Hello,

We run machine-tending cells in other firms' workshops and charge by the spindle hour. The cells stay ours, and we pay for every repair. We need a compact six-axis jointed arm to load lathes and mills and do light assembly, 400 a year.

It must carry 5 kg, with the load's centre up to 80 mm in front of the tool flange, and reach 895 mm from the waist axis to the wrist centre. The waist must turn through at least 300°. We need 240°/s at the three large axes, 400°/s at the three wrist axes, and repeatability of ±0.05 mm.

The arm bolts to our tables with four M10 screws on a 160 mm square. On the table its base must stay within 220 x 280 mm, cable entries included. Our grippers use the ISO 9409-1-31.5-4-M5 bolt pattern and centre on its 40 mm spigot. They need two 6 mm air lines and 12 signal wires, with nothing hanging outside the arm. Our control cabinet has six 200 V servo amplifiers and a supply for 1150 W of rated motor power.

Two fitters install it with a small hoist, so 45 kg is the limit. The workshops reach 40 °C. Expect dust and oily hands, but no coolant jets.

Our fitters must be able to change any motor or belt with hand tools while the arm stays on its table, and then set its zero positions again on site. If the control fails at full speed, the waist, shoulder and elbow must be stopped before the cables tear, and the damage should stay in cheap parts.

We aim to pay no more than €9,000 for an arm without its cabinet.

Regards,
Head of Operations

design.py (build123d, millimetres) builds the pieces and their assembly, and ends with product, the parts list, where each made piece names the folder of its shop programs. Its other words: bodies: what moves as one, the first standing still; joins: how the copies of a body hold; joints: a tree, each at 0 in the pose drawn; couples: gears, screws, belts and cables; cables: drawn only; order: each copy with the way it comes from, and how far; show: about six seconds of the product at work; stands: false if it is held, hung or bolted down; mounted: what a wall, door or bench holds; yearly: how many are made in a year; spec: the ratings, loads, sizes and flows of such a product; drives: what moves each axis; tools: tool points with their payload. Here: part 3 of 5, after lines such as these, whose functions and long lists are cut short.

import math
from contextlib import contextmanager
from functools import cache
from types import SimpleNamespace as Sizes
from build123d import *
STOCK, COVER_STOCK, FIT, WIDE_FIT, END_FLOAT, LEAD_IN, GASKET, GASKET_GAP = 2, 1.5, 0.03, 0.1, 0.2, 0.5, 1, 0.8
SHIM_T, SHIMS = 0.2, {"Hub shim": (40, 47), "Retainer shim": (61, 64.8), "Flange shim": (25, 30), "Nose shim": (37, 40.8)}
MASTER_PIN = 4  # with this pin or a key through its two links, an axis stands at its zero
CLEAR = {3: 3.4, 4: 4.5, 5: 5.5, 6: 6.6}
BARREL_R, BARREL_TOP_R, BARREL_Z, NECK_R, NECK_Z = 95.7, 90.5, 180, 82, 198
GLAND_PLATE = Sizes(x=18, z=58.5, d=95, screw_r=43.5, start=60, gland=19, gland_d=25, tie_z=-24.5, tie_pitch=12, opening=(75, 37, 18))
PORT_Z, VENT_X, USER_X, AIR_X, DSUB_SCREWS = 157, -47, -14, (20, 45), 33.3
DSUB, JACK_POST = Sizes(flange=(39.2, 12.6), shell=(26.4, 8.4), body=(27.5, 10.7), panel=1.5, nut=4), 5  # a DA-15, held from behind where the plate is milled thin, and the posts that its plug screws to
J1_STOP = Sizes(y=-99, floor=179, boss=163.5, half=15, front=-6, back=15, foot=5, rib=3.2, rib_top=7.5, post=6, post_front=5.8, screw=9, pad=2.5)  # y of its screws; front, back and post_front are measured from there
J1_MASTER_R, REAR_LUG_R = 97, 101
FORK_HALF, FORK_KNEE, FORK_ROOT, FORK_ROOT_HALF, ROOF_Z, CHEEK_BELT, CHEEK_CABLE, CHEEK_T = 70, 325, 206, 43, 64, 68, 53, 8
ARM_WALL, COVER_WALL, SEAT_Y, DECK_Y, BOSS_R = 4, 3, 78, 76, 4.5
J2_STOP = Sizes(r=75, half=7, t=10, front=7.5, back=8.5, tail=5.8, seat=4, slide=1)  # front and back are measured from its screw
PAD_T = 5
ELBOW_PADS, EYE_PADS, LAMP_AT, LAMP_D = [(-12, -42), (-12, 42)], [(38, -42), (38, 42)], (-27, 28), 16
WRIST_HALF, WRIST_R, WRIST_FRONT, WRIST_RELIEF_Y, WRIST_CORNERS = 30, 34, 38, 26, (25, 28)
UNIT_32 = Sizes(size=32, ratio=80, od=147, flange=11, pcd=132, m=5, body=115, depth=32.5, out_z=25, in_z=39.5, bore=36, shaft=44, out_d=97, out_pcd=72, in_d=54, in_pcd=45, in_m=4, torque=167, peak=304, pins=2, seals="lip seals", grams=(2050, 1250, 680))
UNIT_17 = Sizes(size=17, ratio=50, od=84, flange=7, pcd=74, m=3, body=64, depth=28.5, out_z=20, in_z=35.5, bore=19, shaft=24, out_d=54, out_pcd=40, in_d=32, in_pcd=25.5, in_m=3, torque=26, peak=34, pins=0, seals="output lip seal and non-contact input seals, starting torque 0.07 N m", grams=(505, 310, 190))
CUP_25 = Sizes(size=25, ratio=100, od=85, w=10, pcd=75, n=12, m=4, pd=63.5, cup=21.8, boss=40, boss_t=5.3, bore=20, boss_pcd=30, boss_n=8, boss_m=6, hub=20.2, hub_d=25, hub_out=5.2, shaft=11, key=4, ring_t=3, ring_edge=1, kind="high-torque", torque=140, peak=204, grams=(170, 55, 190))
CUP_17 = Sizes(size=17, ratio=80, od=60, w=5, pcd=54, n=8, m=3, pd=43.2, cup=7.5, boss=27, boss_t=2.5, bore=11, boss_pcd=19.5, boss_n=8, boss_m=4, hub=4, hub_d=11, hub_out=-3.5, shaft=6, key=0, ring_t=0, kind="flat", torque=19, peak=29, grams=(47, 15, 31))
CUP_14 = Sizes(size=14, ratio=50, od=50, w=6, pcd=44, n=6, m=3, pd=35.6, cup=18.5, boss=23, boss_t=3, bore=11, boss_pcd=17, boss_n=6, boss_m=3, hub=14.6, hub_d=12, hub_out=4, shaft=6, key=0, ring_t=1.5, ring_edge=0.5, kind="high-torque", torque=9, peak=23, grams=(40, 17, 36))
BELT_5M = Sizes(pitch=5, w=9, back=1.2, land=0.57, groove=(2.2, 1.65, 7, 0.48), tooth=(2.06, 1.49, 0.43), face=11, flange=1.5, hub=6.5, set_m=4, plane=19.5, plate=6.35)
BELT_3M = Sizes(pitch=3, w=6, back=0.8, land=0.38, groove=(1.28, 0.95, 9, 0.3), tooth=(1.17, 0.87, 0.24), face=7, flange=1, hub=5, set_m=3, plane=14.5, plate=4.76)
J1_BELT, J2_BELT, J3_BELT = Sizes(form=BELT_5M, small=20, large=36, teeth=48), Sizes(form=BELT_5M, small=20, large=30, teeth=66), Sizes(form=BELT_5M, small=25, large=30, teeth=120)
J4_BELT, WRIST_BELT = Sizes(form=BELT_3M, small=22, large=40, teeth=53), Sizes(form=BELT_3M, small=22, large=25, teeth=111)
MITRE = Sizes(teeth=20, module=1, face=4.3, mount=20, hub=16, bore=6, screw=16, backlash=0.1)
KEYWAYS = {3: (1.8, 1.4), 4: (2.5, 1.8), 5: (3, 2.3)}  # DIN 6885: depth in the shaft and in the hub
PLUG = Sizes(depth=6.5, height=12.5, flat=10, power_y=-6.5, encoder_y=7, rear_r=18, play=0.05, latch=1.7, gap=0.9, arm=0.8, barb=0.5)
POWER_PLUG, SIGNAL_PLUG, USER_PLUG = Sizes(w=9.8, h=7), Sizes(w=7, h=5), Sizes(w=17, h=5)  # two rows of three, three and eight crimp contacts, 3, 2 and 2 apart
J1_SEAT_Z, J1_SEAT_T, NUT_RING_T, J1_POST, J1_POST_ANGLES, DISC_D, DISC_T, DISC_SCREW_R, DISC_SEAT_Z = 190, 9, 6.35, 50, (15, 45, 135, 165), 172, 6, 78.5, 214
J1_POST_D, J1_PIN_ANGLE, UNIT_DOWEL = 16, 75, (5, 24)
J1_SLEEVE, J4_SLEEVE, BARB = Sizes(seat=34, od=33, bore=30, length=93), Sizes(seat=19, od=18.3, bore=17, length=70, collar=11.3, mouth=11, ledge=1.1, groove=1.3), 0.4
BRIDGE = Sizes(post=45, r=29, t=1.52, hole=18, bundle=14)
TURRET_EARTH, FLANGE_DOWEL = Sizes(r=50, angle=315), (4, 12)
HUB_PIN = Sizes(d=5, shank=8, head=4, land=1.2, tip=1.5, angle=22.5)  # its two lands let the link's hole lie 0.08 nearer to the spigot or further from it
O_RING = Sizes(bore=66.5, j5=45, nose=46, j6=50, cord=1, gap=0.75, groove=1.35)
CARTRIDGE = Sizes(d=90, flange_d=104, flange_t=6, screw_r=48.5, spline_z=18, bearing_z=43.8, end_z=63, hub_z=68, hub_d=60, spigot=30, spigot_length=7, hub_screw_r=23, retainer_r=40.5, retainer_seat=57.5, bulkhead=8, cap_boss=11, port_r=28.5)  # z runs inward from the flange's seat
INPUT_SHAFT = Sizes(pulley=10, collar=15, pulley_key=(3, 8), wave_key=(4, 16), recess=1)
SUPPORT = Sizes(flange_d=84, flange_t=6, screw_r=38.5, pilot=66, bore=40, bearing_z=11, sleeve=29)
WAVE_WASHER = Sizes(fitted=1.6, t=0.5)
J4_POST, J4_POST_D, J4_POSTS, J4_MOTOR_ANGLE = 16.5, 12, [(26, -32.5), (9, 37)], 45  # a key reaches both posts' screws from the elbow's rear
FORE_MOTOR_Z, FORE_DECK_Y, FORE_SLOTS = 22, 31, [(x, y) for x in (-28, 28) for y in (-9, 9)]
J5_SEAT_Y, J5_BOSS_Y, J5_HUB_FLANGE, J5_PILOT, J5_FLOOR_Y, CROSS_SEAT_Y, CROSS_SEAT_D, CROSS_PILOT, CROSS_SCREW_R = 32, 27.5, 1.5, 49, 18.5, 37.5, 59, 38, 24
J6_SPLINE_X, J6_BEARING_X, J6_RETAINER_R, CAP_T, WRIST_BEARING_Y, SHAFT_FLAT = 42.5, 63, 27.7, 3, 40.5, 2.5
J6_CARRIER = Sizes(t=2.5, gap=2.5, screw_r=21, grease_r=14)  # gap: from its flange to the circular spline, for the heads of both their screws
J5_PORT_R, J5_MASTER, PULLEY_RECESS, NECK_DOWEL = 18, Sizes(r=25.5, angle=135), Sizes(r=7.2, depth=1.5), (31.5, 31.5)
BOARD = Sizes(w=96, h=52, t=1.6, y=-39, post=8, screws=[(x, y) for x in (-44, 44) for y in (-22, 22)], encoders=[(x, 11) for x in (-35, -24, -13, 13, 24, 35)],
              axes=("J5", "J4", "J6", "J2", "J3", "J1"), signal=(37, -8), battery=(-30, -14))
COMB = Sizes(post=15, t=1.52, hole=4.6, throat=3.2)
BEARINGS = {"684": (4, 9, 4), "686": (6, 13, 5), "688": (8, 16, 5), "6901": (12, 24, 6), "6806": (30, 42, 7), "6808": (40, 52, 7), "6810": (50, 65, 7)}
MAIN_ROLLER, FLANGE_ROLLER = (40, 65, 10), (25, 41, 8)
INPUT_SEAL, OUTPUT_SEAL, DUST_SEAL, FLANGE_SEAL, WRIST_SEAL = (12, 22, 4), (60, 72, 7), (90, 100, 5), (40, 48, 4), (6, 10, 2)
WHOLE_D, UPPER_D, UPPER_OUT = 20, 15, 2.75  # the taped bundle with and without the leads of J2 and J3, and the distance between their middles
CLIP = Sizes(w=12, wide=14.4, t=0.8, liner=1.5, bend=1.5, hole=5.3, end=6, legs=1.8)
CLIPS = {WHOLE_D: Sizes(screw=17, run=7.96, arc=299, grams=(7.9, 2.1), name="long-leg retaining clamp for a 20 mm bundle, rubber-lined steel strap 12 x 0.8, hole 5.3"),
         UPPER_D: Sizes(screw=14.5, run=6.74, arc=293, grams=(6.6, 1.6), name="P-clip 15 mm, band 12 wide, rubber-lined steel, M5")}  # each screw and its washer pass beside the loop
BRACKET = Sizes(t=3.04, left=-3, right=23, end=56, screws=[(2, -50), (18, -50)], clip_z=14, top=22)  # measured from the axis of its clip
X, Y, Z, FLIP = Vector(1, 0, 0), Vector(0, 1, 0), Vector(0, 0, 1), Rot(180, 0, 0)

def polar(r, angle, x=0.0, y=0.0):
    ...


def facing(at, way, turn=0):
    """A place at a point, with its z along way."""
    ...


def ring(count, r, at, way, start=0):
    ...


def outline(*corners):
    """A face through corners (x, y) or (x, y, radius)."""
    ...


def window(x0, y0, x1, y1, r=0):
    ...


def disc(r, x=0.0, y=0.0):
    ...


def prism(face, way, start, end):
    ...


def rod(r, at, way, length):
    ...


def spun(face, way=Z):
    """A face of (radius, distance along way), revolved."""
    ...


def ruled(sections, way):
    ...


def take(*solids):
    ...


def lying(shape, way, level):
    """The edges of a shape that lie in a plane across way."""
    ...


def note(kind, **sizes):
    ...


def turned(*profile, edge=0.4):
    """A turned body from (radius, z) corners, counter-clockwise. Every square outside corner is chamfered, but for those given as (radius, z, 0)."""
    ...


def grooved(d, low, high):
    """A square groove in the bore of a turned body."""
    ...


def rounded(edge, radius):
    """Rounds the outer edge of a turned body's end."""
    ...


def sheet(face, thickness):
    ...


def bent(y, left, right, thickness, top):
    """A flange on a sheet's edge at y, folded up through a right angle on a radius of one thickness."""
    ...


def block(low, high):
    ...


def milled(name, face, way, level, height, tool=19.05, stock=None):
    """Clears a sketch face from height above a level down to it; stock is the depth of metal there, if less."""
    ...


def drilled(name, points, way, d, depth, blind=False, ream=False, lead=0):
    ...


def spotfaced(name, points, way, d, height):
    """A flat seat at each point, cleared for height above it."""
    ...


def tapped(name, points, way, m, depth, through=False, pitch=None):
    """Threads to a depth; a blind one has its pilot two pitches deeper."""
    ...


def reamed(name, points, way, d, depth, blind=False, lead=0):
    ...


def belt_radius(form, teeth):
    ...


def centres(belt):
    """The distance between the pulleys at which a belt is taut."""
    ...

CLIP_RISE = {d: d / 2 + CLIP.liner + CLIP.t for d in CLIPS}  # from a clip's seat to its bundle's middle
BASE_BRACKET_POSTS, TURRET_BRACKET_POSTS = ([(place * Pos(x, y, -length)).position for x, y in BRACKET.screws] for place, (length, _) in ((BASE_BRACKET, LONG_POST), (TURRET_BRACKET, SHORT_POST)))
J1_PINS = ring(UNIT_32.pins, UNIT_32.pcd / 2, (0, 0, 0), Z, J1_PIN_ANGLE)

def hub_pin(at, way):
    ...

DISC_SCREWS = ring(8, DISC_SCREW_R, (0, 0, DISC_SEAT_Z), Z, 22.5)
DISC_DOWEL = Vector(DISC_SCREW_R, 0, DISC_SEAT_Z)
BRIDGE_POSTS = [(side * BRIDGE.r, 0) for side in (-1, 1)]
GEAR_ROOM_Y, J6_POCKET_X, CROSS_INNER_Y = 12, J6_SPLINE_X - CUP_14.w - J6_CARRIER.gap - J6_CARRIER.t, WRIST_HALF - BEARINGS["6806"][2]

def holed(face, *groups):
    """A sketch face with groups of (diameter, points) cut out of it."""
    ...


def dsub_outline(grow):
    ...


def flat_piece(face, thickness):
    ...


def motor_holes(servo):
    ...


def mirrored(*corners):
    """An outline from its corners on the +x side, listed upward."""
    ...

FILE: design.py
def post(d, m, length):
    """A thick aluminium spacer, which leads its motor's heat from the plate into the housing."""
    with BuildPart() as spacer:
        turned((CLEAR[m] / 2, 0), (d / 2, 0), (d / 2, length), (CLEAR[m] / 2, length), edge=0.3)
    return spacer.part


def make_j1_post():
    return post(J1_POST_D, 5, J1_POST)


def make_j4_post():
    return post(J4_POST_D, 4, J4_POST)


def make_encoder_board():
    return flat_piece(holed(window(-BOARD.w / 2, -BOARD.h / 2, BOARD.w / 2, BOARD.h / 2), (3.2, BOARD.screws)), BOARD.t)


COMB_POSTS = [(x, y) for x, y in BOARD.screws if y > 0]


def make_lead_comb():
    """Over the board. Each encoder lead is pressed into its keyhole with a grommet, which the narrow hole closes on it."""
    front, (x, y) = BOARD.encoders[0][1] - 5, COMB_POSTS[1]
    with BuildSketch() as blank:
        add(holed(window(-x - 4, front, x + 4, y + 4, 3), (CLEAR[3], COMB_POSTS), (COMB.hole, BOARD.encoders)))
        with Locations(*[(x, front) for x, _ in BOARD.encoders]):
            Rectangle(COMB.throat, 10, mode=Mode.SUBTRACT)
    return flat_piece(blank.face(), COMB.t)


def make_harness_bridge():
    """Across the front of the forearm's neck. Its keyhole closes a grommet on the harness, well past the J4 sleeve."""
    b, r = BRIDGE, BRIDGE.hole / 2
    with BuildSketch() as blank:
        add(holed(mirrored((12, -r - 7, 4), (b.r + 4.5, -5, 3), (b.r + 4.5, 5, 3), (14, r + 2, 2)), (CLEAR[3], BRIDGE_POSTS), (b.hole, [(0, 0)])))
        with Locations((0, r)):
            Rectangle(b.bundle, 2 * r, mode=Mode.SUBTRACT)
    return flat_piece(blank.face(), b.t)


def make_harness_bracket():
    """With its foot on z = 0; its upright carries a clip that lies round the z axis."""
    b, face = BRACKET, -CLIP_RISE[WHOLE_D]
    with BuildSketch() as foot:
        add(holed(outline((b.left, -b.end, 4), (b.right, -b.end, 4), (b.right, face - 2 * b.t), (b.left, face - 2 * b.t)), (CLEAR[5], b.screws)))
    with BuildPart() as bracket:
        sheet(foot.face(), b.t)
        bent(face - 2 * b.t, b.left, b.right, b.t, b.top)
        drilled("clip screw", [(CLIPS[WHOLE_D].screw, face, b.clip_z)], Y, CLEAR[5], b.t)
    return bracket.part


# Stops

# A runaway at full speed and reach strikes the stops of J1, J2 and J3 with about 28, 32 and 19 kN. The cast lugs bear 39, 55 and 39 kN.
# The pads and the steel blocks take a set first, and are then changed.
J1_STOP_TOP = NECK_Z - 2.5 - J1_STOP.floor


def make_j1_stop_block():
    """With the middle of its screws at the origin. Its pocket's walls take the blow; the turret's lug passes over its foot, and the dog behind that meets the pads on its post."""
    s, top, half = J1_STOP, J1_STOP_TOP, J1_STOP.half - FIT
    around = window(-half - 10, s.front - 10, half + 10, s.back + 10, 3.2)
    with BuildPart() as stop:  # the rib in front of the post has upright flanks
        block((-half - 1, s.front, 0), (half + 1, s.back, top))
        milled("rib", around - window(-s.post, s.post_front, s.post, s.back + 0.1, 0.5), Z, s.rib_top, top - s.rib_top, 6.35)
        for side in (-1, 1):
            milled("foot", outline((side * s.rib, s.front - 8, 3.2), (side * (half + 9), s.front - 8, 3.2), (side * (half + 9), s.back + 8, 3.2), (side * s.post, s.back + 8, 3.2), (side * s.post, s.post_front),
                                   (side * s.rib, s.post_front - 3, 3.2)), Z, s.foot, s.rib_top - s.foot, 6.35)
        drilled("screws", [(side * s.screw, 0, s.foot) for side in (-1, 1)], Z, CLEAR[6], s.foot)
        reamed("mastering hole", [(0, -J1_MASTER_R - s.y, s.rib_top)], Z, MASTER_PIN, s.rib_top)
        milled("flanks", around - outline((-half, s.front - 0.1), (half, s.front - 0.1), (half, s.back + 0.1, 5), (-half, s.back + 0.1, 5)), -Z, s.foot + 0.3, s.foot + 0.3, 6.35)
    return stop.part


def buffer_pad(face, thickness):
    """Moulded in polyurethane of 95 Shore A."""
    with BuildPart() as pad:
        extrude(face, amount=thickness, taper=1)
    return pad.part


def make_j1_stop_pad():
    s = J1_STOP
    return buffer_pad(window(s.post_front + 0.2, s.foot, s.back - 0.2, J1_STOP_TOP, 1), s.pad)

def make_j2_stop_block():
    """With its screw at the origin, and its pad on the -y end. Its slot lets it be pushed against the ear's shoulder before the screw is tightened."""
    s = J2_STOP
    head, shank = (SlotCenterToCenter(2 * s.slide, d, rotation=90).face() for d in (10.4, CLEAR[6]))
    with BuildPart() as stop:
        block((-s.half, -s.front, 0), (s.half, s.back, s.t))
        for way in (Z, -Z):
            milled("wedge", window(-s.half - 8, -3.3, s.half + 8, s.back + 8, 3.2) - mirrored((s.half, -s.front), (s.half, -3.3), (s.tail, s.back)), way, s.t / 2 - 0.3 * way.Z, s.t / 2 + 0.3, 6.35)
        milled("screw head", head, Z, s.seat, s.t - s.seat, 6.35)
        milled("screw slot", shank, Z, -0.3, s.seat + 0.3, 4.763)
    return stop.part


def make_stop_pad():
    """For J2 and J3."""
    return buffer_pad(window(-J2_STOP.half, -J2_STOP.t / 2, J2_STOP.half, J2_STOP.t / 2, 1), PAD_T)


# Driven pulleys, each with the middle of the belt on z = 0

def pulley_radius(form, teeth):
    return belt_radius(form, teeth) - form.land


def groove_flank(form, teeth, inset=0):
    """One flank of a groove on the x axis, or a line inset from it: points of the root arc, the straight and the tip's round, and the centres of both arcs."""
    r, (depth, root, flank, tip) = pulley_radius(form, teeth), form.groove
    bottom, along, across = Vector(r - depth + root, 0), Vector(polar(1, flank)), Vector(polar(1, flank + 90))
    foot = bottom + across * (root + tip)
    crest = foot + along * (math.sqrt(foot.dot(along) ** 2 + (r - tip) ** 2 - foot.length ** 2) - foot.dot(along))
    ways = (-across, (crest.normalized() - across).normalized(), crest.normalized())
    return [bottom - X * (root - inset), bottom + across * (root - inset), *[crest + way * (tip + inset) for way in ways]], (bottom, crest)


def pulley_grooves(form, teeth, start=0):
    (root, *side), _ = groove_flank(form, teeth)
    other, arc, line = [Vector(p.X, -p.Y) for p in side], Edge.make_three_point_arc, Edge.make_line
    air = [side[3], side[3] + X * form.pitch, other[3] + X * form.pitch, other[3]]
    groove = Face(Wire([arc(other[0], root, side[0]), line(*side[:2]), arc(*side[1:]), *[line(a, b) for a, b in zip(air, air[1:])], arc(*other[:0:-1]), line(other[1], other[0])]))
    return [groove.moved(Rot(0, 0, start + 360 * k / teeth)) for k in range(teeth)]


def cut_teeth(form, teeth, low, high, start=0):
    note("toothed", name="belt grooves", way=Z, form=form, teeth=teeth, low=low, high=high, start=start)
    take(*[prism(groove, Z, low, high) for groove in pulley_grooves(form, teeth, start)])


def hollow_pulley(belt, unit):
    """Screwed to the input flange of a hollow unit, which its rim centres it on."""
    r, half, pilot = pulley_radius(belt.form, belt.large), belt.form.face / 2, unit.in_d / 2
    with BuildPart() as pulley:
        turned((unit.bore / 2, -half), (r, -half), (r, half + 2.5), (pilot + FIT / 2, half + 2.5), (pilot + FIT / 2, half + 1), (unit.bore / 2, half + 1), edge=0.3)
        cut_teeth(belt.form, belt.large, -half, half + 2.5)
        drilled("screws", ring(6, unit.in_pcd / 2, (0, 0, half + 1), Z), Z, unit.in_m + 0.2, 2 * half + 1)
    return pulley.part


def make_j1_pulley():
    return hollow_pulley(J1_BELT, UNIT_32)


def make_j4_pulley():
    return hollow_pulley(J4_BELT, UNIT_17)


def keyway(shaft, key, low, high):
    return prism(window(0, -key / 2, shaft / 2 + KEYWAYS[key][1], key / 2), Z, low, high)


def make_arm_pulley():
    """Of steel, since its key carries the drive and the brake of a loaded axis; the end washer lies in its recess."""
    floor = INPUT_SHAFT.recess - BELT_5M.face / 2
    r, half, bore, key = pulley_radius(BELT_5M, J2_BELT.large), BELT_5M.face / 2, INPUT_SHAFT.pulley / 2, INPUT_SHAFT.pulley_key[0]
    with BuildPart() as pulley:
        turned((bore, floor), (6.5, floor), (6.5, -half), (r, -half), (r, half), (bore, half, 0.1), edge=0.3)
        cut_teeth(BELT_5M, J2_BELT.large, -half, half)
        note("broached", w=key, to=bore + KEYWAYS[key][1], low=-half, high=half)
        take(keyway(2 * bore, key, -half, half))
    return pulley.part


WRIST_BELT_Y = FORE_DECK_Y + BELT_3M.plane
PULLEY_FLOOR_Y, PULLEY_SCREW_Z = WRIST_BELT_Y - BELT_3M.face / 2 + PULLEY_RECESS.depth, PULLEY_RECESS.depth / 2


def make_wrist_pulley():
    """Its recess passes over the seal's boss on the J5 cap."""
    r, half, bore = pulley_radius(BELT_3M, WRIST_BELT.large), BELT_3M.face / 2, CUP_17.shaft / 2
    with BuildPart() as pulley:
        turned((bore, PULLEY_RECESS.depth - half), (PULLEY_RECESS.r, PULLEY_RECESS.depth - half), (PULLEY_RECESS.r, -half), (r, -half), (r, half), (bore, half), edge=0.3)
        cut_teeth(BELT_3M, WRIST_BELT.large, -half, half, start=180)  # the set screw takes the place of a tooth
        tapped("set screw", [(r, 0, PULLEY_SCREW_Z)], X, 3, r - bore + 0.6, through=True)
    return pulley.part


# Pieces of J1 and J4

def make_j1_nut_ring():
    """Lies on the unit's flange, under the disc, and takes the screws that come up through the base. Its two dowels keep it in line, and clock the unit to the base."""
    u = UNIT_32
    with BuildPart() as nuts:
        sheet(holed(disc(u.od / 2), (u.body - 1.4, [(0, 0)])), NUT_RING_T)
        tapped("reducer screws", ring(12, u.pcd / 2, (0, 0, NUT_RING_T), Z), Z, u.m, NUT_RING_T, through=True)
        reamed("dowels", [p + Z * NUT_RING_T for p in J1_PINS], Z, UNIT_DOWEL[0] - FIT, NUT_RING_T)
    return nuts.part


def make_j1_disc():
    u, face, r = UNIT_32, J1_SEAT_Z + UNIT_32.out_z, (DISC_D - WIDE_FIT) / 2
    rim, pilot, recess, step = DISC_SEAT_Z - DISC_T, (u.out_d + FIT) / 2, u.body / 2 + 0.5, DISC_SCREW_R - 10.5
    with BuildPart() as plate:
        turned((J1_SLEEVE.seat / 2, face, 0), (pilot, face), (pilot, face - 1.4), (recess, face - 1.4), (recess, rim), (r, rim), (r, DISC_SEAT_Z), (step, DISC_SEAT_Z), (step, face + DISC_T), (J1_SLEEVE.seat / 2, face + DISC_T))
        drilled("output screws", ring(12, u.out_pcd / 2, (0, 0, face + DISC_T), Z), Z, CLEAR[5], DISC_T)
        drilled("turret screws", DISC_SCREWS, Z, CLEAR[5], DISC_T)
        tapped("harness bracket", TURRET_BRACKET_POSTS, Z, 5, DISC_T + 1.4, through=True)
        tapped("earth screw", [(*polar(TURRET_EARTH.r, TURRET_EARTH.angle), face + DISC_T)], Z, 4, DISC_T + 1.4, through=True)
        reamed("turret dowel", [DISC_DOWEL], Z, FLANGE_DOWEL[0] - FIT, DISC_T)
    return plate.part


def cable_sleeve(seat, od, bore, length, grip):
    """Its collar lies on z = 0; it is pressed in until its barb springs out behind the seat."""
    press, barb, ledge = seat / 2 + 0.02, seat / 2 + BARB, -grip - WIDE_FIT
    with BuildPart() as sleeve:
        turned((bore / 2, -length), (od / 2, -length), (od / 2, ledge - 3.5), (barb, ledge - 1), (barb, ledge, 0), (press, ledge), (press, 0), (seat / 2 + 2, 0), (seat / 2 + 2, 1.5), (bore / 2 + 1, 1.5), (bore / 2, 0.5), edge=0.25)
    return sleeve.part


def make_j1_sleeve():
    return cable_sleeve(**vars(J1_SLEEVE), grip=DISC_T)


def make_j4_sleeve():
    """Of metal, so that it stays clear of the input shaft that spins round it, and coated with PTFE. Its flared collar lies on the unit's output, at z = 0; the barb that holds its mouth passes the unit's bore."""
    s, seat, ledge = J4_SLEEVE, (J4_SLEEVE.seat - WIDE_FIT) / 2, J4_SLEEVE.ledge - J4_SLEEVE.length
    with BuildPart() as sleeve:
        turned((s.bore / 2, -s.length), (s.od / 2 - 0.15, -s.length), (seat, ledge - 0.2), (seat, ledge, 0), (s.od / 2, ledge), (s.od / 2, -10), (seat, -9), (seat, 0), (s.collar, 0), (s.collar, 6.5),
               (s.collar - 0.8, 6.5), (s.bore / 2 + 0.6, 4.5), (s.bore / 2, 2), edge=0.2)
    return sleeve.part


def make_j4_mouth():
    """Pressed on the sleeve's rear end, which lies on z = 0, until the barb catches in its groove; the harness bends over its flare."""
    s, grip = J4_SLEEVE, J4_SLEEVE.od / 2 - 0.04
    with BuildPart() as mouth:
        turned((s.bore / 2, 0, 0), (s.bore / 2, -0.8), (s.bore / 2 + 0.5, -2.2), (s.mouth - 0.8, -3.2), (s.mouth, -3.2), (s.mouth, 3), (grip, 3), (grip, 0), edge=0.25)
        grooved(s.seat, 0, s.groove)
    return mouth.part


def make_support_sleeve():
    return cable_sleeve(SUPPORT.bore, SUPPORT.bore - 0.4, SUPPORT.bore - 4, SUPPORT.sleeve, SUPPORT.flange_t + SUPPORT.bearing_z + BEARINGS["6810"][2])


# The cartridge of J2 and J3, with z running inward from the flange's seat

CUP_Z = CARTRIDGE.spline_z - CUP_25.w
CUP_END_Z = CARTRIDGE.spline_z + CUP_25.cup
ROLLER_END_Z = CARTRIDGE.bearing_z + MAIN_ROLLER[2]
RETAINER_SCREWS = ring(6, CARTRIDGE.retainer_r, (0, 0, ROLLER_END_Z - 2), Z)
O_RING_R, FLANGE_DOWELS = O_RING.bore / 2 + O_RING.cord + 0.05, ring(2, CARTRIDGE.screw_r, (0, 0, -CARTRIDGE.flange_t), Z)
GREASE_PORTS = ring(2, CARTRIDGE.port_r, (0, 0, -CARTRIDGE.flange_t), Z, 90)  # inlet and outlet, reached with the belt in place
ARM_PULLEY_Z = SEAT_Y - DECK_Y - BELT_5M.plane


def make_cartridge_housing():
    c, k, od = CARTRIDGE, CUP_25, MAIN_ROLLER[1]
    body, room, end = (c.d - FIT) / 2, k.pd / 2 + 1.25, ROLLER_END_Z - 2
    with BuildPart() as housing:
        turned((k.od / 2, -c.flange_t), (c.flange_d / 2, -c.flange_t), (c.flange_d / 2, 0), (body, 0), (body, end), (od / 2, end), (od / 2, c.bearing_z), (od / 2 - 3, c.bearing_z), (od / 2 - 3, CUP_END_Z - 3),
               (room, CUP_END_Z - 3), (room, c.spline_z + O_RING.gap), (O_RING_R, c.spline_z + O_RING.gap), (O_RING_R, c.spline_z), (k.od / 2, c.spline_z))
        drilled("flange screws", ring(8, c.screw_r, (0, 0, -c.flange_t), Z, 22.5), -Z, CLEAR[4], c.flange_t)
        reamed("dowels", FLANGE_DOWELS, -Z, FLANGE_DOWEL[0] - FIT, c.flange_t)
        for angle in (-90, 45):
            milled("room for a cover boss", disc(8, *polar(c.flange_d / 2 + 2, angle)), -Z, 0.5, c.flange_t + 0.5, 9.525)
        tapped("circular spline screws", ring(k.n, k.pcd / 2, (0, 0, c.spline_z), Z), -Z, k.m, 12.5)
        tapped("retainer screws", RETAINER_SCREWS, Z, 3, 7.5)
    return housing.part


def make_cartridge_cap():
    c, k, (_, od, w), r = CARTRIDGE, CUP_25, BEARINGS["6901"], (CUP_25.od - FIT) / 2
    seal, room = INPUT_SEAL[1] / 2, k.pd / 2 + 1
    with BuildPart() as cap:
        turned((seal, -c.cap_boss), (seal + 4, -c.cap_boss), (seal + 4, -c.flange_t), (r, -c.flange_t), (r, CUP_Z), (O_RING_R, CUP_Z), (O_RING_R, CUP_Z - O_RING.gap), (room, CUP_Z - O_RING.gap), (room, 0),
               (od / 2, 0), (od / 2, -w), (seal, -w))
        drilled("screws", ring(k.n, k.pcd / 2, (0, 0, -c.flange_t), Z), -Z, CLEAR[k.m], c.flange_t + CUP_Z)
        tapped("grease ports", GREASE_PORTS, -Z, 5, c.flange_t, through=True)
    return cap.part


def make_cartridge_retainer():
    """It closes on the housing, which takes the pull of its screws; its lip bears on the outer ring through a shim."""
    c, od, back, (_, seal, width) = CARTRIDGE, MAIN_ROLLER[1], ROLLER_END_Z - 2, OUTPUT_SEAL
    lip, r, groove, seat = c.hub_d / 2 + 0.5, c.d / 2 - 0.5, back + O_RING.gap, ROLLER_END_Z + SHIM_T
    with BuildPart() as retainer:
        turned((od / 2, groove), (O_RING_R + 0.3, groove), (O_RING_R + 0.3, back), (r, back), (r, c.end_z), (seal / 2, c.end_z), (seal / 2, c.end_z - width - 0.3), (lip, c.end_z - width - 0.3),
               (lip, seat), (od / 2, seat))
        seats = [(p.X, p.Y, c.retainer_seat) for p in RETAINER_SCREWS]
        spotfaced("screw heads", seats, Z, 6, c.end_z - c.retainer_seat)
        drilled("screws", seats, Z, CLEAR[3], c.retainer_seat - back)
    return retainer.part


def make_output_hub():
    """The adapter lies flat on its back. Its spigot enters the link first and centres it; one relieved pin then clocks it."""
    c, k, bore, back = CARTRIDGE, CUP_25, MAIN_ROLLER[0], CARTRIDGE.bearing_z
    spigot, shoulder, collar, end = (c.spigot - FIT) / 2, ROLLER_END_Z + SHIM_T, SHIMS["Hub shim"][1] / 2, c.hub_z + c.spigot_length
    with BuildPart() as hub:
        turned((0, back + 3), (k.bore / 2, back + 3), (k.bore / 2, back), (bore / 2, back), (bore / 2, shoulder), (collar, shoulder), (collar, shoulder + 0.6), (c.hub_d / 2, shoulder + 0.6),
               (c.hub_d / 2, c.hub_z), (spigot, c.hub_z), (spigot, end), (0, end))
        tapped("link screws", ring(8, c.hub_screw_r, (0, 0, c.hub_z), Z), Z, 5, 10.3)
        tapped("cup screws", ring(k.boss_n, k.boss_pcd / 2, (0, 0, back), Z), -Z, k.boss_m, 9.5)
        reamed("pin", hub_pin((0, 0, c.hub_z), Z), Z, HUB_PIN.d - FIT, HUB_PIN.shank + 1.5, blind=True)
    return hub.part


def adapter_nose(cup):
    return 0.1 - cup.boss_t


def cup_adapter(cup, d, length, bearing):
    """Between a cup's boss, on z = 0, and the output; it centres both and holds the input shaft's inner bearing."""
    (_, od, w), r, nose = BEARINGS[bearing], (cup.bore - FIT) / 2, adapter_nose(cup)
    seat = nose + w
    with BuildPart() as adapter:
        turned((od / 2, nose), (r, nose), (r, 0), (d / 2, 0), (d / 2, length), (r, length), (r, length + 2.5), (od / 2 - 1.2, length + 2.5), (od / 2 - 1.2, seat), (od / 2, seat), edge=0.25)
        drilled("cup screws", ring(cup.boss_n, cup.boss_pcd / 2, (0, 0, length), Z), Z, CLEAR[cup.boss_m], length)
    return adapter.part


def make_main_adapter():
    return cup_adapter(CUP_25, 47, CARTRIDGE.bearing_z - CUP_END_Z, "688")


def clamp_ring(cup):
    """Its face on z = 0 lies on the cup's boss. That edge is rounded, so that it stays off the flexing diaphragm wherever the screws let the ring lie."""
    with BuildPart() as clamp:
        turned((cup.shaft / 2 + 0.5, 0), (cup.boss / 2, 0), (cup.boss / 2, cup.ring_t), (cup.shaft / 2 + 0.5, cup.ring_t), edge=0)
        rounded(max(lying(clamp.part, Z, 0), key=lambda e: e.radius), cup.ring_edge)
        drilled("cup screws", ring(cup.boss_n, cup.boss_pcd / 2, (0, 0, cup.ring_t), Z), Z, cup.boss_m + 0.2, cup.ring_t)
    return clamp.part


def make_main_clamp_ring():
    return clamp_ring(CUP_25)


INPUT_END_Z = ARM_PULLEY_Z - BELT_5M.face / 2 + INPUT_SHAFT.recess
INPUT_KEYS = [(INPUT_SHAFT.pulley, *INPUT_SHAFT.pulley_key, INPUT_END_Z + 0.3 + INPUT_SHAFT.pulley_key[1] / 2), (CUP_25.shaft, *INPUT_SHAFT.wave_key, CUP_Z - CUP_25.hub_out + CUP_25.hub / 2)]


def make_input_shaft():
    s, k, (near, _, _), (far, _, w) = INPUT_SHAFT, CUP_25, BEARINGS["6901"], BEARINGS["688"]
    end, step, hub, journal = INPUT_END_Z + 0.3, ARM_PULLEY_Z + BELT_5M.face / 2, CUP_Z - k.hub_out, CUP_END_Z + adapter_nose(k) - END_FLOAT
    with BuildPart() as shaft:
        turned((0, end), ((s.pulley - FIT) / 2, end), ((s.pulley - FIT) / 2, step), (near / 2, step), (near / 2, 0), (s.collar / 2, 0), (s.collar / 2, hub), (k.shaft / 2, hub), (k.shaft / 2, hub + k.hub),
               (far / 2 + 1, hub + k.hub), (far / 2 + 1, journal), (far / 2, journal), (far / 2, journal + w), (0, journal + w), edge=0.3)
        tapped("end screw", [(0, 0, end)], -Z, 4, 8)
        for (d, key, length, z), over in zip(INPUT_KEYS, (1.5, 0)):  # the pulley's key has square ends, and bears over its whole length
            milled("keyway", window(-key / 2, z - length / 2 - 2 * over, key / 2, z + length / 2 + over, key / 2), X, d / 2 - KEYWAYS[key][0], KEYWAYS[key][0] + 0.1, 2.381)
    return shaft.part


def make_support_hub():
    s, (bore, _, w) = SUPPORT, BEARINGS["6810"]
    pilot = (s.pilot - FIT) / 2
    with BuildPart() as hub:
        turned((s.bore / 2, -s.bearing_z - w, 0), (bore / 2, -s.bearing_z - w), (bore / 2, -s.bearing_z), (bore / 2 + 2.2, -s.bearing_z), (bore / 2 + 2.2, -CHEEK_T), (pilot, -CHEEK_T), (pilot, 0), (s.flange_d / 2, 0),
               (s.flange_d / 2, s.flange_t), (s.bore / 2, s.flange_t))
        drilled("screws", ring(6, s.screw_r, (0, 0, s.flange_t), Z), Z, CLEAR[4], s.flange_t)
    return hub.part


# Turned pieces of the wrist, with z measured from the wrist centre

J5_SPLINE_Y = J5_SEAT_Y + J5_HUB_FLANGE + CUP_17.w
J6_CUP_X = J6_SPLINE_X - CUP_14.w
J5_GROOVE_R, J5_SEAL_Y = O_RING.j5 / 2 + O_RING.cord + 0.05, WRIST_BEARING_Y + WRIST_SEAL[2] + 0.4
J5_PORTS = ring(2, J5_PORT_R, (0, 0, J5_SPLINE_Y + CAP_T), Z)


def make_j5_hub():
    k, (bore, _, w), face, r = CUP_17, BEARINGS["6808"], WRIST_RELIEF_Y, (CUP_17.od - FIT) / 2
    top, pilot, room, floor = J5_SEAT_Y + J5_HUB_FLANGE, (J5_PILOT - FIT) / 2, k.pd / 2 + 0.7, WRIST_RELIEF_Y + k.boss_t - 1
    with BuildPart() as hub:
        turned((16.5, face - w), (bore / 2, face - w), (bore / 2, face), (bore / 2 + 1.8, face), (bore / 2 + 1.8, face + 0.6), (pilot, face + 0.6), (pilot, J5_SEAT_Y), (r, J5_SEAT_Y), (r, top),
               (J5_GROOVE_R, top, 0.1), (J5_GROOVE_R, top - O_RING.gap), (room, top - O_RING.gap), (room, floor + 0.7), (room - 1.5, floor), (16.5, floor), edge=0.3)
        drilled("screws", ring(k.n, k.pcd / 2, (0, 0, top), Z), Z, CLEAR[k.m], J5_HUB_FLANGE)
    return hub.part


def make_j5_cap():
    """Its groove holds the O-ring, and leaves the cup's rim room to flex."""
    k, (_, od, w), top, r = CUP_17, BEARINGS["686"], J5_SPLINE_Y + CAP_T, (CUP_17.od - FIT) / 2
    seal = WRIST_SEAL[1] / 2
    with BuildPart() as cap:
        turned((od / 2, WRIST_BEARING_Y - w), (od / 2 + 2, WRIST_BEARING_Y - w), (od / 2 + 2, J5_SPLINE_Y), (r, J5_SPLINE_Y), (r, top), (seal + 1.5, top), (seal + 1.5, J5_SEAL_Y), (seal, J5_SEAL_Y),
               (seal, WRIST_BEARING_Y), (od / 2, WRIST_BEARING_Y), edge=0.3)
        milled("O-ring groove", disc(J5_GROOVE_R) - disc(k.pd / 2 - 1.4), -Z, J5_SPLINE_Y + O_RING.gap, O_RING.gap, 3.175)
        drilled("screws", ring(k.n, k.pcd / 2, (0, 0, J5_SPLINE_Y), Z), -Z, CLEAR[k.m], CAP_T)
        tapped("grease ports", [p - Z * CAP_T for p in J5_PORTS], -Z, 3, CAP_T, through=True)
    return cap.part


def make_j5_adapter():
    return cup_adapter(CUP_17, 32, WRIST_RELIEF_Y - J5_FLOOR_Y, "684")


def wrist_shaft(steps, flats):
    """steps: (diameter, from, to) along the shaft; flats: (from, to) where it drives a hub."""
    with BuildPart() as shaft:
        turned((0, steps[0][1]), *[(d / 2, z) for d, *ends in steps for z in ends], (0, steps[-1][2]), edge=0.2)
        for low, high in flats:
            milled("flat", window(-7, low, 7, high, 1.6), X, SHAFT_FLAT, 0.6, 3.175)
    return shaft.part


SHAFT_END_Y = WRIST_BELT_Y + BELT_3M.face / 2 - 0.2
PULLEY_FLAT = (PULLEY_FLOOR_Y, SHAFT_END_Y + 2)


def make_j5_shaft():
    k, journal, collar = CUP_17, WRIST_RELIEF_Y - adapter_nose(CUP_17) + END_FLOAT, J5_SPLINE_Y + CUP_17.hub_out
    steps = [(4, journal - 4, journal), (5, journal, collar - k.hub), (6, collar - k.hub, collar), (8, collar, WRIST_BEARING_Y - 5), (6, WRIST_BEARING_Y - 5, SHAFT_END_Y)]
    return wrist_shaft(steps, [(collar - k.hub - 1, collar), PULLEY_FLAT])


GEAR_FLAT = (MITRE.screw - 2.5, MITRE.screw + 2.5)


def make_cross_shaft():
    return wrist_shaft([(6, 8.5, MITRE.mount), (8, MITRE.mount, CROSS_INNER_Y), (6, CROSS_INNER_Y, SHAFT_END_Y)], [GEAR_FLAT, PULLEY_FLAT])


def make_cross_hub():
    (bore, _, _), (_, od, w), pilot, r = BEARINGS["6806"], BEARINGS["686"], (CROSS_PILOT - FIT) / 2, CROSS_SCREW_R + 5
    inner, outer = CROSS_INNER_Y + w, WRIST_BEARING_Y - w
    with BuildPart() as hub:
        turned((od / 2, CROSS_INNER_Y), (bore / 2, CROSS_INNER_Y), (bore / 2, WRIST_HALF), (bore / 2 + 1.8, WRIST_HALF), (bore / 2 + 1.8, WRIST_HALF + 0.8), (pilot, WRIST_HALF + 0.8), (pilot, CROSS_SEAT_Y), (r, CROSS_SEAT_Y),
               (r, WRIST_BEARING_Y), (od / 2, WRIST_BEARING_Y), (od / 2, outer), (WRIST_SEAL[1] / 2, outer), (WRIST_SEAL[1] / 2, inner), (od / 2, inner), edge=0.3)
        drilled("screws", ring(4, CROSS_SCREW_R, (0, 0, WRIST_BEARING_Y), Z), Z, CLEAR[3], WRIST_BEARING_Y - CROSS_SEAT_Y)
        drilled("way for the mastering pin", ring(1, J5_MASTER.r, (0, 0, WRIST_BEARING_Y), Z, J5_MASTER.angle), Z, CLEAR[4], WRIST_BEARING_Y - CROSS_SEAT_Y)
    return hub.part


J6_INNER_X = MITRE.mount + 1
J6_JOURNAL_X = J6_SPLINE_X + CUP_14.cup + adapter_nose(CUP_14) - END_FLOAT


def make_j6_carrier():
    """Its rim is centred by the same bore of the wrist housing as the circular spline, and it is screwed to that bore's floor."""
    c, (_, od, w), back, r = J6_CARRIER, BEARINGS["686"], J6_POCKET_X, (CUP_14.od - FIT) / 2
    top = back + c.t
    with BuildPart() as carrier:
        turned((5, MITRE.mount + 0.3), (11, MITRE.mount + 0.3), (11, back), (r, back), (r, top), (od / 2 + 0.5, top), (od / 2 + 0.5, J6_INNER_X + w + 1), (od / 2, J6_INNER_X + w), (od / 2, J6_INNER_X), (5, J6_INNER_X), edge=0.3)
        drilled("screws", ring(2, c.screw_r, (0, 0, top), Z, 90), Z, CLEAR[3], c.t)
        drilled("grease ways", ring(2, c.grease_r, (0, 0, top), Z, 90), Z, CLEAR[3], c.t)
    return carrier.part


def make_j6_shaft():
    k, hub, journal = CUP_14, J6_CUP_X - CUP_14.hub_out, J6_JOURNAL_X
    steps = [(6, 8.5, J6_INNER_X + 5), (8, J6_INNER_X + 5, hub), (6, hub, hub + k.hub), (5, hub + k.hub, journal), (4, journal, journal + 4)]
    return wrist_shaft(steps, [GEAR_FLAT, (hub, hub + k.hub + 1)])


def make_j6_adapter():
    return cup_adapter(CUP_14, 29.5, J6_BEARING_X - J6_SPLINE_X - CUP_14.cup, "684")


def make_j6_clamp_ring():
    return clamp_ring(CUP_14)


# Bought parts

def lathed(*profile):
    return spun(outline(*[p for k, p in enumerate(profile) if p != profile[k - 1]]))


def hexagon(flats, low, high):
    return prism(outline(*[polar(flats / math.sqrt(3), 60 * k) for k in range(6)]), Z, low, high)


def bores(d, points, low, high):
    return [rod(d / 2, (*tuple(p)[:2], low), Z, high - low) for p in points]


def circle(count, d):
    return [polar(d / 2, 360 * k / count) for k in range(count)]


def one_piece(*solids, less=()):
    with BuildPart() as piece:
        add(list(solids))
        if less:
            take(*less)
    return piece.part


CAP_HEADS, BUTTON_HEADS = {3: (5.5, 2.5), 4: (7, 3), 5: (8.5, 4), 6: (10, 5)}, {3: (5.7, 1.65, 2), 4: (7.6, 2.2, 2.5), 6: (10.5, 3.3, 4)}


def shank(m, length):
    return (0, -length), (0.385 * m, -length), (m / 2, 0.12 * m - length)


def make_screw(m, length):
    head, key = CAP_HEADS[m]
    return one_piece(lathed(*shank(m, length), (m / 2, 0), (head / 2, 0), (head / 2, 0.9 * m), (0.45 * head, m), (0, m)), less=[hexagon(key, 0.45 * m, m)])


def make_button_screw(m, length):
    head, height, key = BUTTON_HEADS[m]
    return one_piece(lathed(*shank(m, length), (m / 2, 0), (head / 2, 0), (head / 2, 0.15 * height), (0.42 * head, 0.55 * height), (0.24 * head, height), (0, height)), less=[hexagon(key, 0.35 * height, height)])


def make_set_screw(m, length):
    return one_piece(lathed(*shank(m, length), (m / 2, 0), (0, 0)), less=[hexagon(m / 2, -0.39 * m, 0)])


def make_nut(m, flats, height):
    return one_piece(hexagon(flats, 0, height), less=bores(m, [(0, 0)], 0, height))


WASHERS = {3: (3.2, 7, 0.5), 4: (4.3, 9, 0.8), 5: (5.3, 10, 1)}
DISTANCE_RING, CLIP_WASHER = (6.1, 8, PULLEY_FLOOR_Y - WRIST_BEARING_Y), (5.3, 9, 1)
GEAR_RING = (*DISTANCE_RING[:2], J6_INNER_X - MITRE.mount)  # the J6 shaft's mitre gear is pushed against it, and it against the bearing
SERRATED = {3: (3.2, 6, 0.4), 4: (4.3, 8, 0.5)}


def make_washer(bore, od, thickness):
    return one_piece(lathed((bore / 2, 0), (od / 2, 0), (od / 2, thickness), (bore / 2, thickness)))


def make_dowel(d, length):
    return one_piece(lathed((0, 0), (d / 2 - 0.2, 0), (d / 2, 0.7), (d / 2, length - 0.4), (d / 2 - 0.4, length), (0, length)))


def make_hub_pin():
    """Its shank points down from z = 0; the lands of its head look along y."""
    p, r = HUB_PIN, HUB_PIN.d / 2
    diamond = mirrored((p.land / 2, -r), (0.8 * r, 0), (p.land / 2, r))
    relief = (disc(2 * r) - diamond).face()
    return one_piece(lathed((0, -p.shank), (r - 0.2, -p.shank), (r, 0.7 - p.shank), (r, p.head - p.tip), (r - 0.4, p.head), (0, p.head)), less=[prism(relief, Z, 0, p.head)])


def make_key(key, length, end_r):
    return one_piece(prism(window(-length / 2, -key / 2, length / 2, key / 2, end_r), Z, 0, key))


STANDOFF_FLATS = {3: 5.5, 5: 8}


def standoff_thread(m, length):
    return min(2.4 * m, length - 1)


def make_standoff(m, length, stud):
    """Its stud points down from z = 0; without one it is tapped through."""
    body = [hexagon(STANDOFF_FLATS[m], 0, length), *bores(m, [(0, 0)] * bool(stud), -stud, 0)]
    return one_piece(*body, less=bores(m, [(0, 0)], length - (standoff_thread(m, length) if stud else length), length))


def race(bore, od, w, grow):
    r, rib = (bore + 0.32 * (od - bore)) / 2 + grow, 0.09 * (od - bore)
    return [(r, 0), (r, w / 2 - rib - grow), (r + rib, w / 2), (r, w / 2 + rib + grow), (r, w)]


def make_inner_ring(bore, od, w):
    return one_piece(lathed((bore / 2, 0.25), (bore / 2 + 0.25, 0), *race(bore, od, w, 0), (bore / 2 + 0.25, w), (bore / 2, w - 0.25)))


def make_outer_ring(bore, od, w):
    return one_piece(lathed((od / 2 - 0.3, 0), (od / 2, 0.3), (od / 2, w - 0.3), (od / 2 - 0.3, w), *race(bore, od, w, 0.04)[::-1]))


def make_lip_seal(bore, od, w):
    """Its air side lies on z = 0."""
    r, t = bore / 2, (od - bore) / 8
    return one_piece(lathed((r + t, 0), (od / 2, 0), (od / 2, w), (od / 2 - t, w), (od / 2 - t, 0.3 * w), (r + 2 * t, 0.3 * w), (r + 2 * t, 0.9 * w), (r + t / 2, 0.9 * w), (r, 0.75 * w), (r, 0.55 * w), (r + t, 0.3 * w)))


def make_o_ring(bore):
    return one_piece(Solid.make_torus((bore + O_RING.cord) / 2, O_RING.cord / 2))


def make_wave_washer(bearing, width, waves):
    od, wave = BEARINGS[bearing][1] - 0.6, (WAVE_WASHER.fitted - WAVE_WASHER.t) / 2
    rims = [Edge.make_spline([(*polar(r, a), wave + wave * math.cos(math.radians(waves * a))) for a in range(0, 360, 5)], periodic=True) for r in (od / 2 - width, od / 2)]
    return one_piece(Solid.extrude(Face.make_surface_from_curves(*rims), Z * WAVE_WASHER.t))


# Servo motors: the mounting face on z = 0, the shaft along z, the sockets toward -x or -z

def motor_body(servo, low, high):
    half, relief = servo.square / 2, servo.square / 5
    section = (window(-half, -half, half, half) & disc(servo.corner)).cut(*[disc(relief, *polar(servo.pcd / 2 - 1.15 * servo.m + relief, 45 + 90 * k)) for k in range(4)])
    return prism(section.face(), Z, low, high)


def rotor_profile(servo, grow):
    r, core, back = servo.shaft / 2 + grow, servo.square / 4 + grow, servo.brake + servo.encoder - servo.length
    return [(0, servo.encoder - servo.length - 3 - grow), (r / 2, servo.encoder - servo.length - 3 - grow), (r / 2, back + 6 - grow), (core, back + 6 - grow), (core, grow - 10), (r, grow - 10), (r, servo.out), (0, servo.out)]


def make_stator(servo):
    half = servo.square / 2
    flange = prism((window(-half, -half, half, half) & disc(servo.corner)).face(), Z, -servo.ear, 0)
    body = motor_body(servo, servo.brake + servo.encoder - servo.length, -servo.ear)
    return one_piece(flange, body, rod(servo.pilot / 2, (0, 0, 0), Z, 2.5), less=[lathed(*rotor_profile(servo, 0.04)), *bores(CLEAR[servo.m], motor_holes(servo), -servo.ear, 0)])


def make_rotor(servo):
    low = servo.shaft / 2 - KEYWAYS[servo.key][0]
    return one_piece(lathed(*rotor_profile(servo, 0)), prism(window(-servo.key / 2, 7, servo.key / 2, servo.out - 1, servo.key / 2), X, low, low + servo.key))


def make_brake(servo):
    low = servo.encoder - servo.length
    return one_piece(motor_body(servo, low, low + servo.brake), less=[lathed(*rotor_profile(servo, 0.04))])


def motor_sockets(servo):
    """The places of the power socket and the encoder socket."""
    if servo.rear:
        return [Rot(0, 0, angle) * Pos(-PLUG.rear_r, 0, -servo.length) * FLIP for angle in (90, -90)]
    return [facing((PLUG.flat - servo.square / 2, y, servo.encoder / 2 - servo.length), -X, 90) for y in (PLUG.power_y, PLUG.encoder_y)]


def socket(plug, place):
    """The pocket that a plug goes into, with the channel that keys it and the notch for its barb."""
    p, w, h, latch = PLUG, plug.w / 2 + PLUG.play, plug.h / 2 + PLUG.play, PLUG.latch + PLUG.play
    side = h + p.gap + p.arm
    return one_piece(prism(window(-h, -w, h, w), Z, -p.depth, 0), prism(window(-side, -latch, 0, latch), Z, -p.depth, 0), prism(window(-side - p.barb, -latch, 0, latch), Z, -3.3, -1)).moved(place)


def make_encoder(servo):
    r, low = servo.square / 2 - 2, -servo.length
    cap = lathed((0, low), (r, low, 2), (r, low + servo.encoder), (0, low + servo.encoder))
    flat = prism(window(-2 * r, -r, PLUG.flat - servo.square / 2, r), Z, low, low + servo.encoder)
    return one_piece(cap, less=[*[flat] * (not servo.rear), lathed(*rotor_profile(servo, 0.04)), *[socket(plug, place) for plug, place in zip((POWER_PLUG, SIGNAL_PLUG), motor_sockets(servo))]])


def make_plug(plug):
    """Its nose points down from z = 0, with a latch on its -x side; the cable leaves along z."""
    p, w, h = PLUG, plug.w / 2, plug.h / 2
    inner, outer, low = -h - p.gap, -h - p.gap - p.arm, -p.depth
    latch = outline((0, low), (0, low + 1), (inner, low + 1), (inner, 5), (outer, 5), (outer, -1.05), (outer - p.barb, -1.05), (outer, -3), (outer, low))
    return one_piece(prism(window(-h, -w, h, w, 0.5), Z, low, p.height), prism(latch, Y, -p.latch, p.latch))


def motor_pulley_hub(servo, form):
    """Radius of the hub, and the height of its set screw."""
    return servo.shaft / 2 + form.set_m + 1.5, -form.face / 2 - form.flange - form.hub / 2


def make_motor_pulley(servo, form, teeth):
    r, half, (hub, screw_z), bore = pulley_radius(form, teeth), form.face / 2, motor_pulley_hub(servo, form), servo.shaft / 2 + 0.01
    side, low = half + form.flange, screw_z - form.hub / 2
    body = lathed((bore, low), (hub, low), (hub, -side), (r + 2, -side), (r + 2, -half), (r, -half), (r, half), (r + 2, half), (r + 2, side), (bore, side))
    return one_piece(body, less=[*[prism(groove, Z, -half, half) for groove in pulley_grooves(form, teeth)], keyway(servo.shaft, servo.key, low, side), rod(form.set_m / 2, (0, 0, screw_z), Y, hub)])

def make_belt(belt):
    """Round the large pulley at the origin and the small one on the x axis, with a tooth at its -x end."""
    form, c, r1, r2 = belt.form, centres(belt), belt_radius(belt.form, belt.large), belt_radius(belt.form, belt.small)
    a = math.degrees(math.acos((r1 - r2) / c))

    def loop(out):
        large, small = [polar(r1 + out, t) for t in (a, 180, -a)], [polar(r2 + out, t, c) for t in (-a, 0, a)]
        return Face(Wire([Edge.make_three_point_arc(*large), Edge.make_line(large[2], small[0]), Edge.make_three_point_arc(*small), Edge.make_line(small[2], large[0])]))

    def tooth_place(s):
        side, s, wrap, run = (1, -1)[s < 0], abs(s), r1 * math.radians(180 - a), c * math.sin(math.radians(a))
        angle = 180 - math.degrees(min(s, wrap) / r1 + max(s - wrap - run, 0) / r2)
        centre = Vector(polar(r1, angle)) + Vector(polar(s - wrap, a - 90)) * (s > wrap) if s < wrap + run else Vector(polar(r2, angle, c))
        return Pos(centre.X, side * centre.Y) * Rot(0, 0, side * angle)

    (height, r, blend), land = form.tooth, 0.02 - form.land  # each tooth's fillets run out just inside the band
    crown = Vector(r - form.land - height, 0)
    hollow = Vector(land - blend, math.sqrt((r + blend) ** 2 - (land - blend - crown.X) ** 2))
    inward = (crown - hollow).normalized()
    side = [hollow + way * blend for way in (inward, (inward + X).normalized(), X)]
    other, arc = [Vector(p.X, -p.Y) for p in side], Edge.make_three_point_arc
    tooth = Face(Wire([arc(*side[::-1]), arc(side[0], crown - X * r, other[0]), arc(*other), Edge.make_line(other[2], side[2])]))
    teeth = [tooth.moved(tooth_place((k - belt.teeth * (k > belt.teeth / 2)) * form.pitch)) for k in range(belt.teeth)]
    band = (loop(form.back) - loop(-form.land)).fuse(*teeth).clean()
    return one_piece(prism(band.face(), Z, -form.w / 2, form.w / 2))


# Strain wave cup sets: the circular spline's open face on z = 0, the cup along z

def make_circular_spline(cup):
    return one_piece(lathed((cup.pd / 2 + 0.04, 0), (cup.od / 2 - 0.3, 0), (cup.od / 2, 0.3), (cup.od / 2, cup.w - 0.3), (cup.od / 2 - 0.3, cup.w), (cup.pd / 2 + 0.04, cup.w)), less=bores(CLEAR[cup.m], circle(cup.n, cup.pcd), 0, cup.w))


def make_flexspline(cup):
    r, end, wall = cup.pd / 2, cup.w + cup.cup, 0.4
    floor = end - cup.boss_t
    body = lathed((r - wall, 0.3), (r, 0.3), (r, floor + wall, 1 + wall), (cup.boss / 2, floor + wall), (cup.boss / 2, end), (cup.bore / 2, end), (cup.bore / 2, floor), (r - wall, floor, 1))
    return one_piece(body, less=bores(CLEAR[cup.boss_m], circle(cup.boss_n, cup.boss_pcd), floor, end))


def make_wave_generator(cup):
    r, hub, low, ball = cup.pd / 2 - 0.44, cup.hub_d / 2, -cup.hub_out, cup.pd / 20
    web, track = max(cup.w / 3, low), r - 1.6 * ball
    body = lathed((0, low), (hub, low), (hub, web), (track - 1.6 * ball, web), (track - 1.6 * ball, 0.3), (track - 0.8 * ball, 0.3), (track - 0.8 * ball, cup.w - 0.8), (track + 0.8 * ball, cup.w - 0.8), (track + 0.8 * ball, 0.3),
                  (r, 0.3), (r, cup.w), (hub, cup.w), (hub, low + cup.hub), (0, low + cup.hub))
    balls = [Solid.make_sphere(ball).moved(Rot(0, 0, 360 * k / 19) * Pos(track, 0, cup.w / 2 + 0.15) * Rot(0, 90, 0)) for k in range(19)]
    bore = disc(cup.shaft / 2) if cup.key else (disc(cup.shaft / 2 + 0.015) & window(-5, -5, SHAFT_FLAT + 0.015, 5)).face()
    drive = [keyway(cup.shaft, cup.key, low, low + cup.hub), rod(2, (0, 0, low / 2), Y, hub + 1)] if cup.key else []
    return one_piece(body, *balls, less=[prism(bore, Z, low, low + cup.hub), lathed((0, low), (cup.shaft / 2 + 0.3, low), (cup.shaft / 2 - 0.1, low + 0.4), (0, low + 0.4)), *drive])


# Hollow strain wave units: the flange's seat on z = 0, the output toward z

def unit_output_profile(unit, grow):
    r, top = unit.out_d / 2 + grow, unit.out_z
    return [(r, top - 15 - grow), (r + 2, top - 15 - grow), (r + 2, top - 7 + grow), (r, top - 7 + grow)]


def make_unit_housing(unit):
    u, nose, top, floor = unit, unit.body / 2 - 1, unit.out_z - 2, 6 - unit.depth
    room = unit_output_profile(u, 0.04)
    body = lathed((u.shaft / 2 + 0.04, -u.depth), (u.body / 2 - 0.5, -u.depth), (u.body / 2, 0.5 - u.depth), (u.body / 2, 0), (u.od / 2, 0), (u.od / 2, u.flange), (nose, u.flange), (nose, top), (room[0][0], top), *room[::-1],
                  (room[0][0], floor), (u.shaft / 2 + 0.04, floor))
    return one_piece(body, less=bores(CLEAR[u.m], circle(12, u.pcd), 0, u.flange) + bores(UNIT_DOWEL[0] + FIT, J1_PINS[:u.pins], 0, u.flange))


def make_unit_output(unit):
    u, r, low, floor = unit, unit.out_d / 2, 7 - unit.depth, unit.out_z - unit.depth + 7
    body = lathed((r - 0.6, low), (r, low), *unit_output_profile(u, 0), (r, u.out_z), (u.bore / 2, u.out_z), (u.bore / 2, u.out_z - 10), (u.shaft / 2 + 0.04, u.out_z - 10), (u.shaft / 2 + 0.04, floor), (r - 0.6, floor))
    return one_piece(body, less=bores(u.m, circle(12, u.out_pcd), u.out_z - 2.4 * u.m, u.out_z))


def make_unit_input(unit):
    u, r, wave, low = unit, unit.shaft / 2, unit.out_d / 2 - 0.64, 6.04 - unit.depth
    body = lathed((u.bore / 2, -u.in_z), (u.in_d / 2, -u.in_z), (u.in_d / 2, -u.depth - 0.5), (r, -u.depth - 0.5), (r, low), (r + 3, low), (r + 3, low + 2), (wave, low + 2), (wave, low + 10), (r, low + 10),
                  (r, u.out_z - 10.04), (u.bore / 2, u.out_z - 10.04))
    return one_piece(body, less=bores(u.in_m, circle(6, u.in_pcd), -u.in_z, 5.5 - u.in_z))


def make_mitre_gear():
    """The cone's apex at the origin, a tooth on x."""
    g, lean = MITRE, math.sqrt(0.5)
    pitch = g.module * g.teeth / 2
    back, base = pitch / lean, pitch / lean * math.cos(math.radians(20))

    def involute(rho):
        angle = math.acos(min(base / rho, 1))
        return math.tan(angle) - angle

    def flank(rho, centre, side):
        """A point of the tooth on the back cone, as seen from the apex at unit height."""
        half = (math.pi * g.module / 2 - g.backlash) / (2 * back) + involute(back) - involute(rho)
        return Vector(polar(rho * lean / (pitch - (rho - back) * lean), centre + side * math.degrees(half / lean)))

    radii = [back - 1.25 * g.module, base, back, back + g.module / 2, back + g.module]
    points = [flank(rho, 360 * k / g.teeth, side) for k in range(g.teeth) for side in (-1, 1) for rho in radii[::-side]]
    cone = ruled([(outline(*[tuple(p * z)[:2] for p in points]), z) for z in (5, g.mount + 1)], Z)
    toe = 2 * pitch - g.face / lean
    with BuildPart() as gear:
        add(lathed((g.bore / 2, toe - 6), (6, toe - 6), (toe - 6, 6), (2 * pitch - 8.6, 8.6), (g.hub / 2, 2 * pitch - g.hub / 2), (g.hub / 2, g.mount), (g.bore / 2, g.mount)))
        add(cone, mode=Mode.INTERSECT)
        take(rod(1.5, (0, 0, g.screw), X, g.hub))
    return gear.part


# Fittings, each with the panel's face on z = 0

GLAND = Sizes(thread=10, length=35, cable=17, cores=10, nut=5)


def make_gland():
    r, bore = GLAND_PLATE.gland_d / 2, GLAND.cable / 2 + 0.1
    body = lathed((bore, -GLAND.thread), (r, -GLAND.thread), (r, 0), (18.5, 0), (18.5, 2), (15, 2), (15, 14), (18.3, 14), (18.3, 27, 4), (13.5, GLAND.length, 2), (bore, GLAND.length))
    grips = [rod(2, (*polar(19.4, 30 * k), 14), Z, 16) for k in range(12)]
    return one_piece(body, hexagon(31, 2, 8), less=[*bores(2 * bore, [(0, 0)], 0, 10), *grips])


def make_gland_nut():
    return one_piece(hexagon(30, 0, GLAND.nut), less=bores(GLAND_PLATE.gland_d, [(0, 0)], 0, GLAND.nut))


def make_air_fitting(flats, height):
    """A bulkhead union, M12 x 1, for 6 mm tube."""
    body = lathed((0, -7), (6, -7), (6, 0), (flats / 2 - 1, 0), (flats / 2 - 1, height - 3), (flats / 2 - 2, height - 3), (flats / 2 - 2, height - 1.5), (flats / 2 - 1, height - 1.5), (flats / 2 - 1, height), (0, height))
    return one_piece(body, hexagon(flats, 0, height / 2), less=bores(6.1, [(0, 0)], -7, height))


def make_vent():
    return one_piece(lathed((0, -6), (6, -6), (6, 4), (4.5, 4), (4.5, 7, 1), (0, 7)), hexagon(17, 0, 4), less=bores(3, [(0, 0)], -6, 5))


DSUB_NUTS = [(side * DSUB_SCREWS / 2, 0) for side in (-1, 1)]


def make_user_socket():
    """D-sub, shell size A, with clinch nuts; the front of its flange lies on z = 0."""
    contacts = [(2.74 * (k - (count - 1) / 2), y) for count, y in ((8, 1.42), (7, -1.42)) for k in range(count)]
    flange, body = (window(-w / 2, -h / 2, w / 2, h / 2, 2) for w, h in (DSUB.flange, DSUB.body))
    return one_piece(prism(flange, Z, -1, 0), prism(dsub_outline(0), Z, 0, 6), prism(body, Z, -10, -1), *bores(5, DSUB_NUTS, -DSUB.nut, -1),
                     less=[prism(dsub_outline(-0.6), Z, 5.5, 6), *bores(1.1, contacts, 1.5, 5.5), *bores(3, DSUB_NUTS, -DSUB.nut, 0)])


def make_user_outlet():
    return one_piece(lathed((0, -6), (6, -6), (6, 0), (7, 0), (7, 2), (6, 2), (6, 5), (5, 5), (5, 1), (0, 1)), less=bores(0.8, circle(10, 7.4) + circle(5, 3.4), -2, 1))


def make_lamp():
    r = LAMP_D / 2
    return one_piece(lathed((0, -7), (r, -7), (r, 0), (r + 2.5, 0), (r + 2.5, 1.5), (r + 1.5, 1.5), (r + 1.5, 7.5, 5.9), (0, 7.5)))


TAG = Sizes(t=0.8, barrel=2, end=11)


def make_earth_tag():
    return one_piece(prism(window(-4, -4, TAG.end - 3, 4, 3.9), Z, 0, TAG.t), rod(TAG.barrel, (TAG.end - 5.5, 0, TAG.barrel + 0.1), X, 5.5), less=bores(4.3, [(0, 0)], 0, TAG.t))


def make_grommet(bore, hole):
    """Drawn free; the keyhole that it is pressed into is 0.4 smaller."""
    r, waist, low = bore / 2, hole / 2 + 0.2, -COMB.t
    return one_piece(lathed((r, low - 1.5), (waist + 1.5, low - 1.5, 0.7), (waist + 1.5, low), (waist, low), (waist, 0), (waist + 1.5, 0), (waist + 1.5, 1.5, 0.7), (r, 1.5)))


def make_clip_band(d):
    """A P-clip with its lower leg on z = 0, the bundle along y and the screw toward x."""
    c, screw = CLIP, CLIPS[d].screw
    r, bend, middle, upper, end = d / 2 + c.liner + c.t / 2, c.bend + c.t / 2, CLIP_RISE[d], c.legs - c.t / 2, screw + c.end
    fall = math.degrees(math.asin((middle - upper - bend) / (r + bend)))
    knee = polar(r + bend, fall)[0]
    with BuildPart() as band:
        with BuildLine(Plane.XZ) as path:
            Line((end, c.t / 2), (0, c.t / 2))
            CenterArc((0, middle), r, -90, -270 - fall)
            CenterArc((knee, upper + bend), bend, 180 - fall, 90 + fall)
            Line((knee, upper), (end, upper))
        with BuildSketch(Plane((end, 0, c.t / 2), Y, -X)):
            Rectangle(c.w, c.t)
        sweep(path=path.line)
        take(rod(c.hole / 2, (screw, 0, -1), Z, 6))
        fillet(band.edges().filter_by(Axis.Z).group_by(Axis.X)[-1], 0.4 * c.w)
    return band.part


def make_clip_liner(d):
    """A rubber channel that grips the band's edges; its lips are pressed flat on the seat."""
    c = CLIP
    with BuildPart() as liner:
        with BuildSketch(Plane.YZ) as channel:
            add(window(-c.wide / 2, -0.8, c.wide / 2, c.t + c.liner))
            add([window(-c.w / 2 - 0.05, -0.05, c.w / 2 + 0.05, c.t + 0.05), window(2 - c.w / 2, -1.1, c.w / 2 - 2, 0.1)], mode=Mode.SUBTRACT)
        extrude(amount=CLIPS[d].run)
        revolve(channel.sketch, axis=Axis((0, 0, CLIP_RISE[d]), Y), revolution_arc=CLIPS[d].arc)
        split(bisect_by=Plane.XY)
    return liner.part
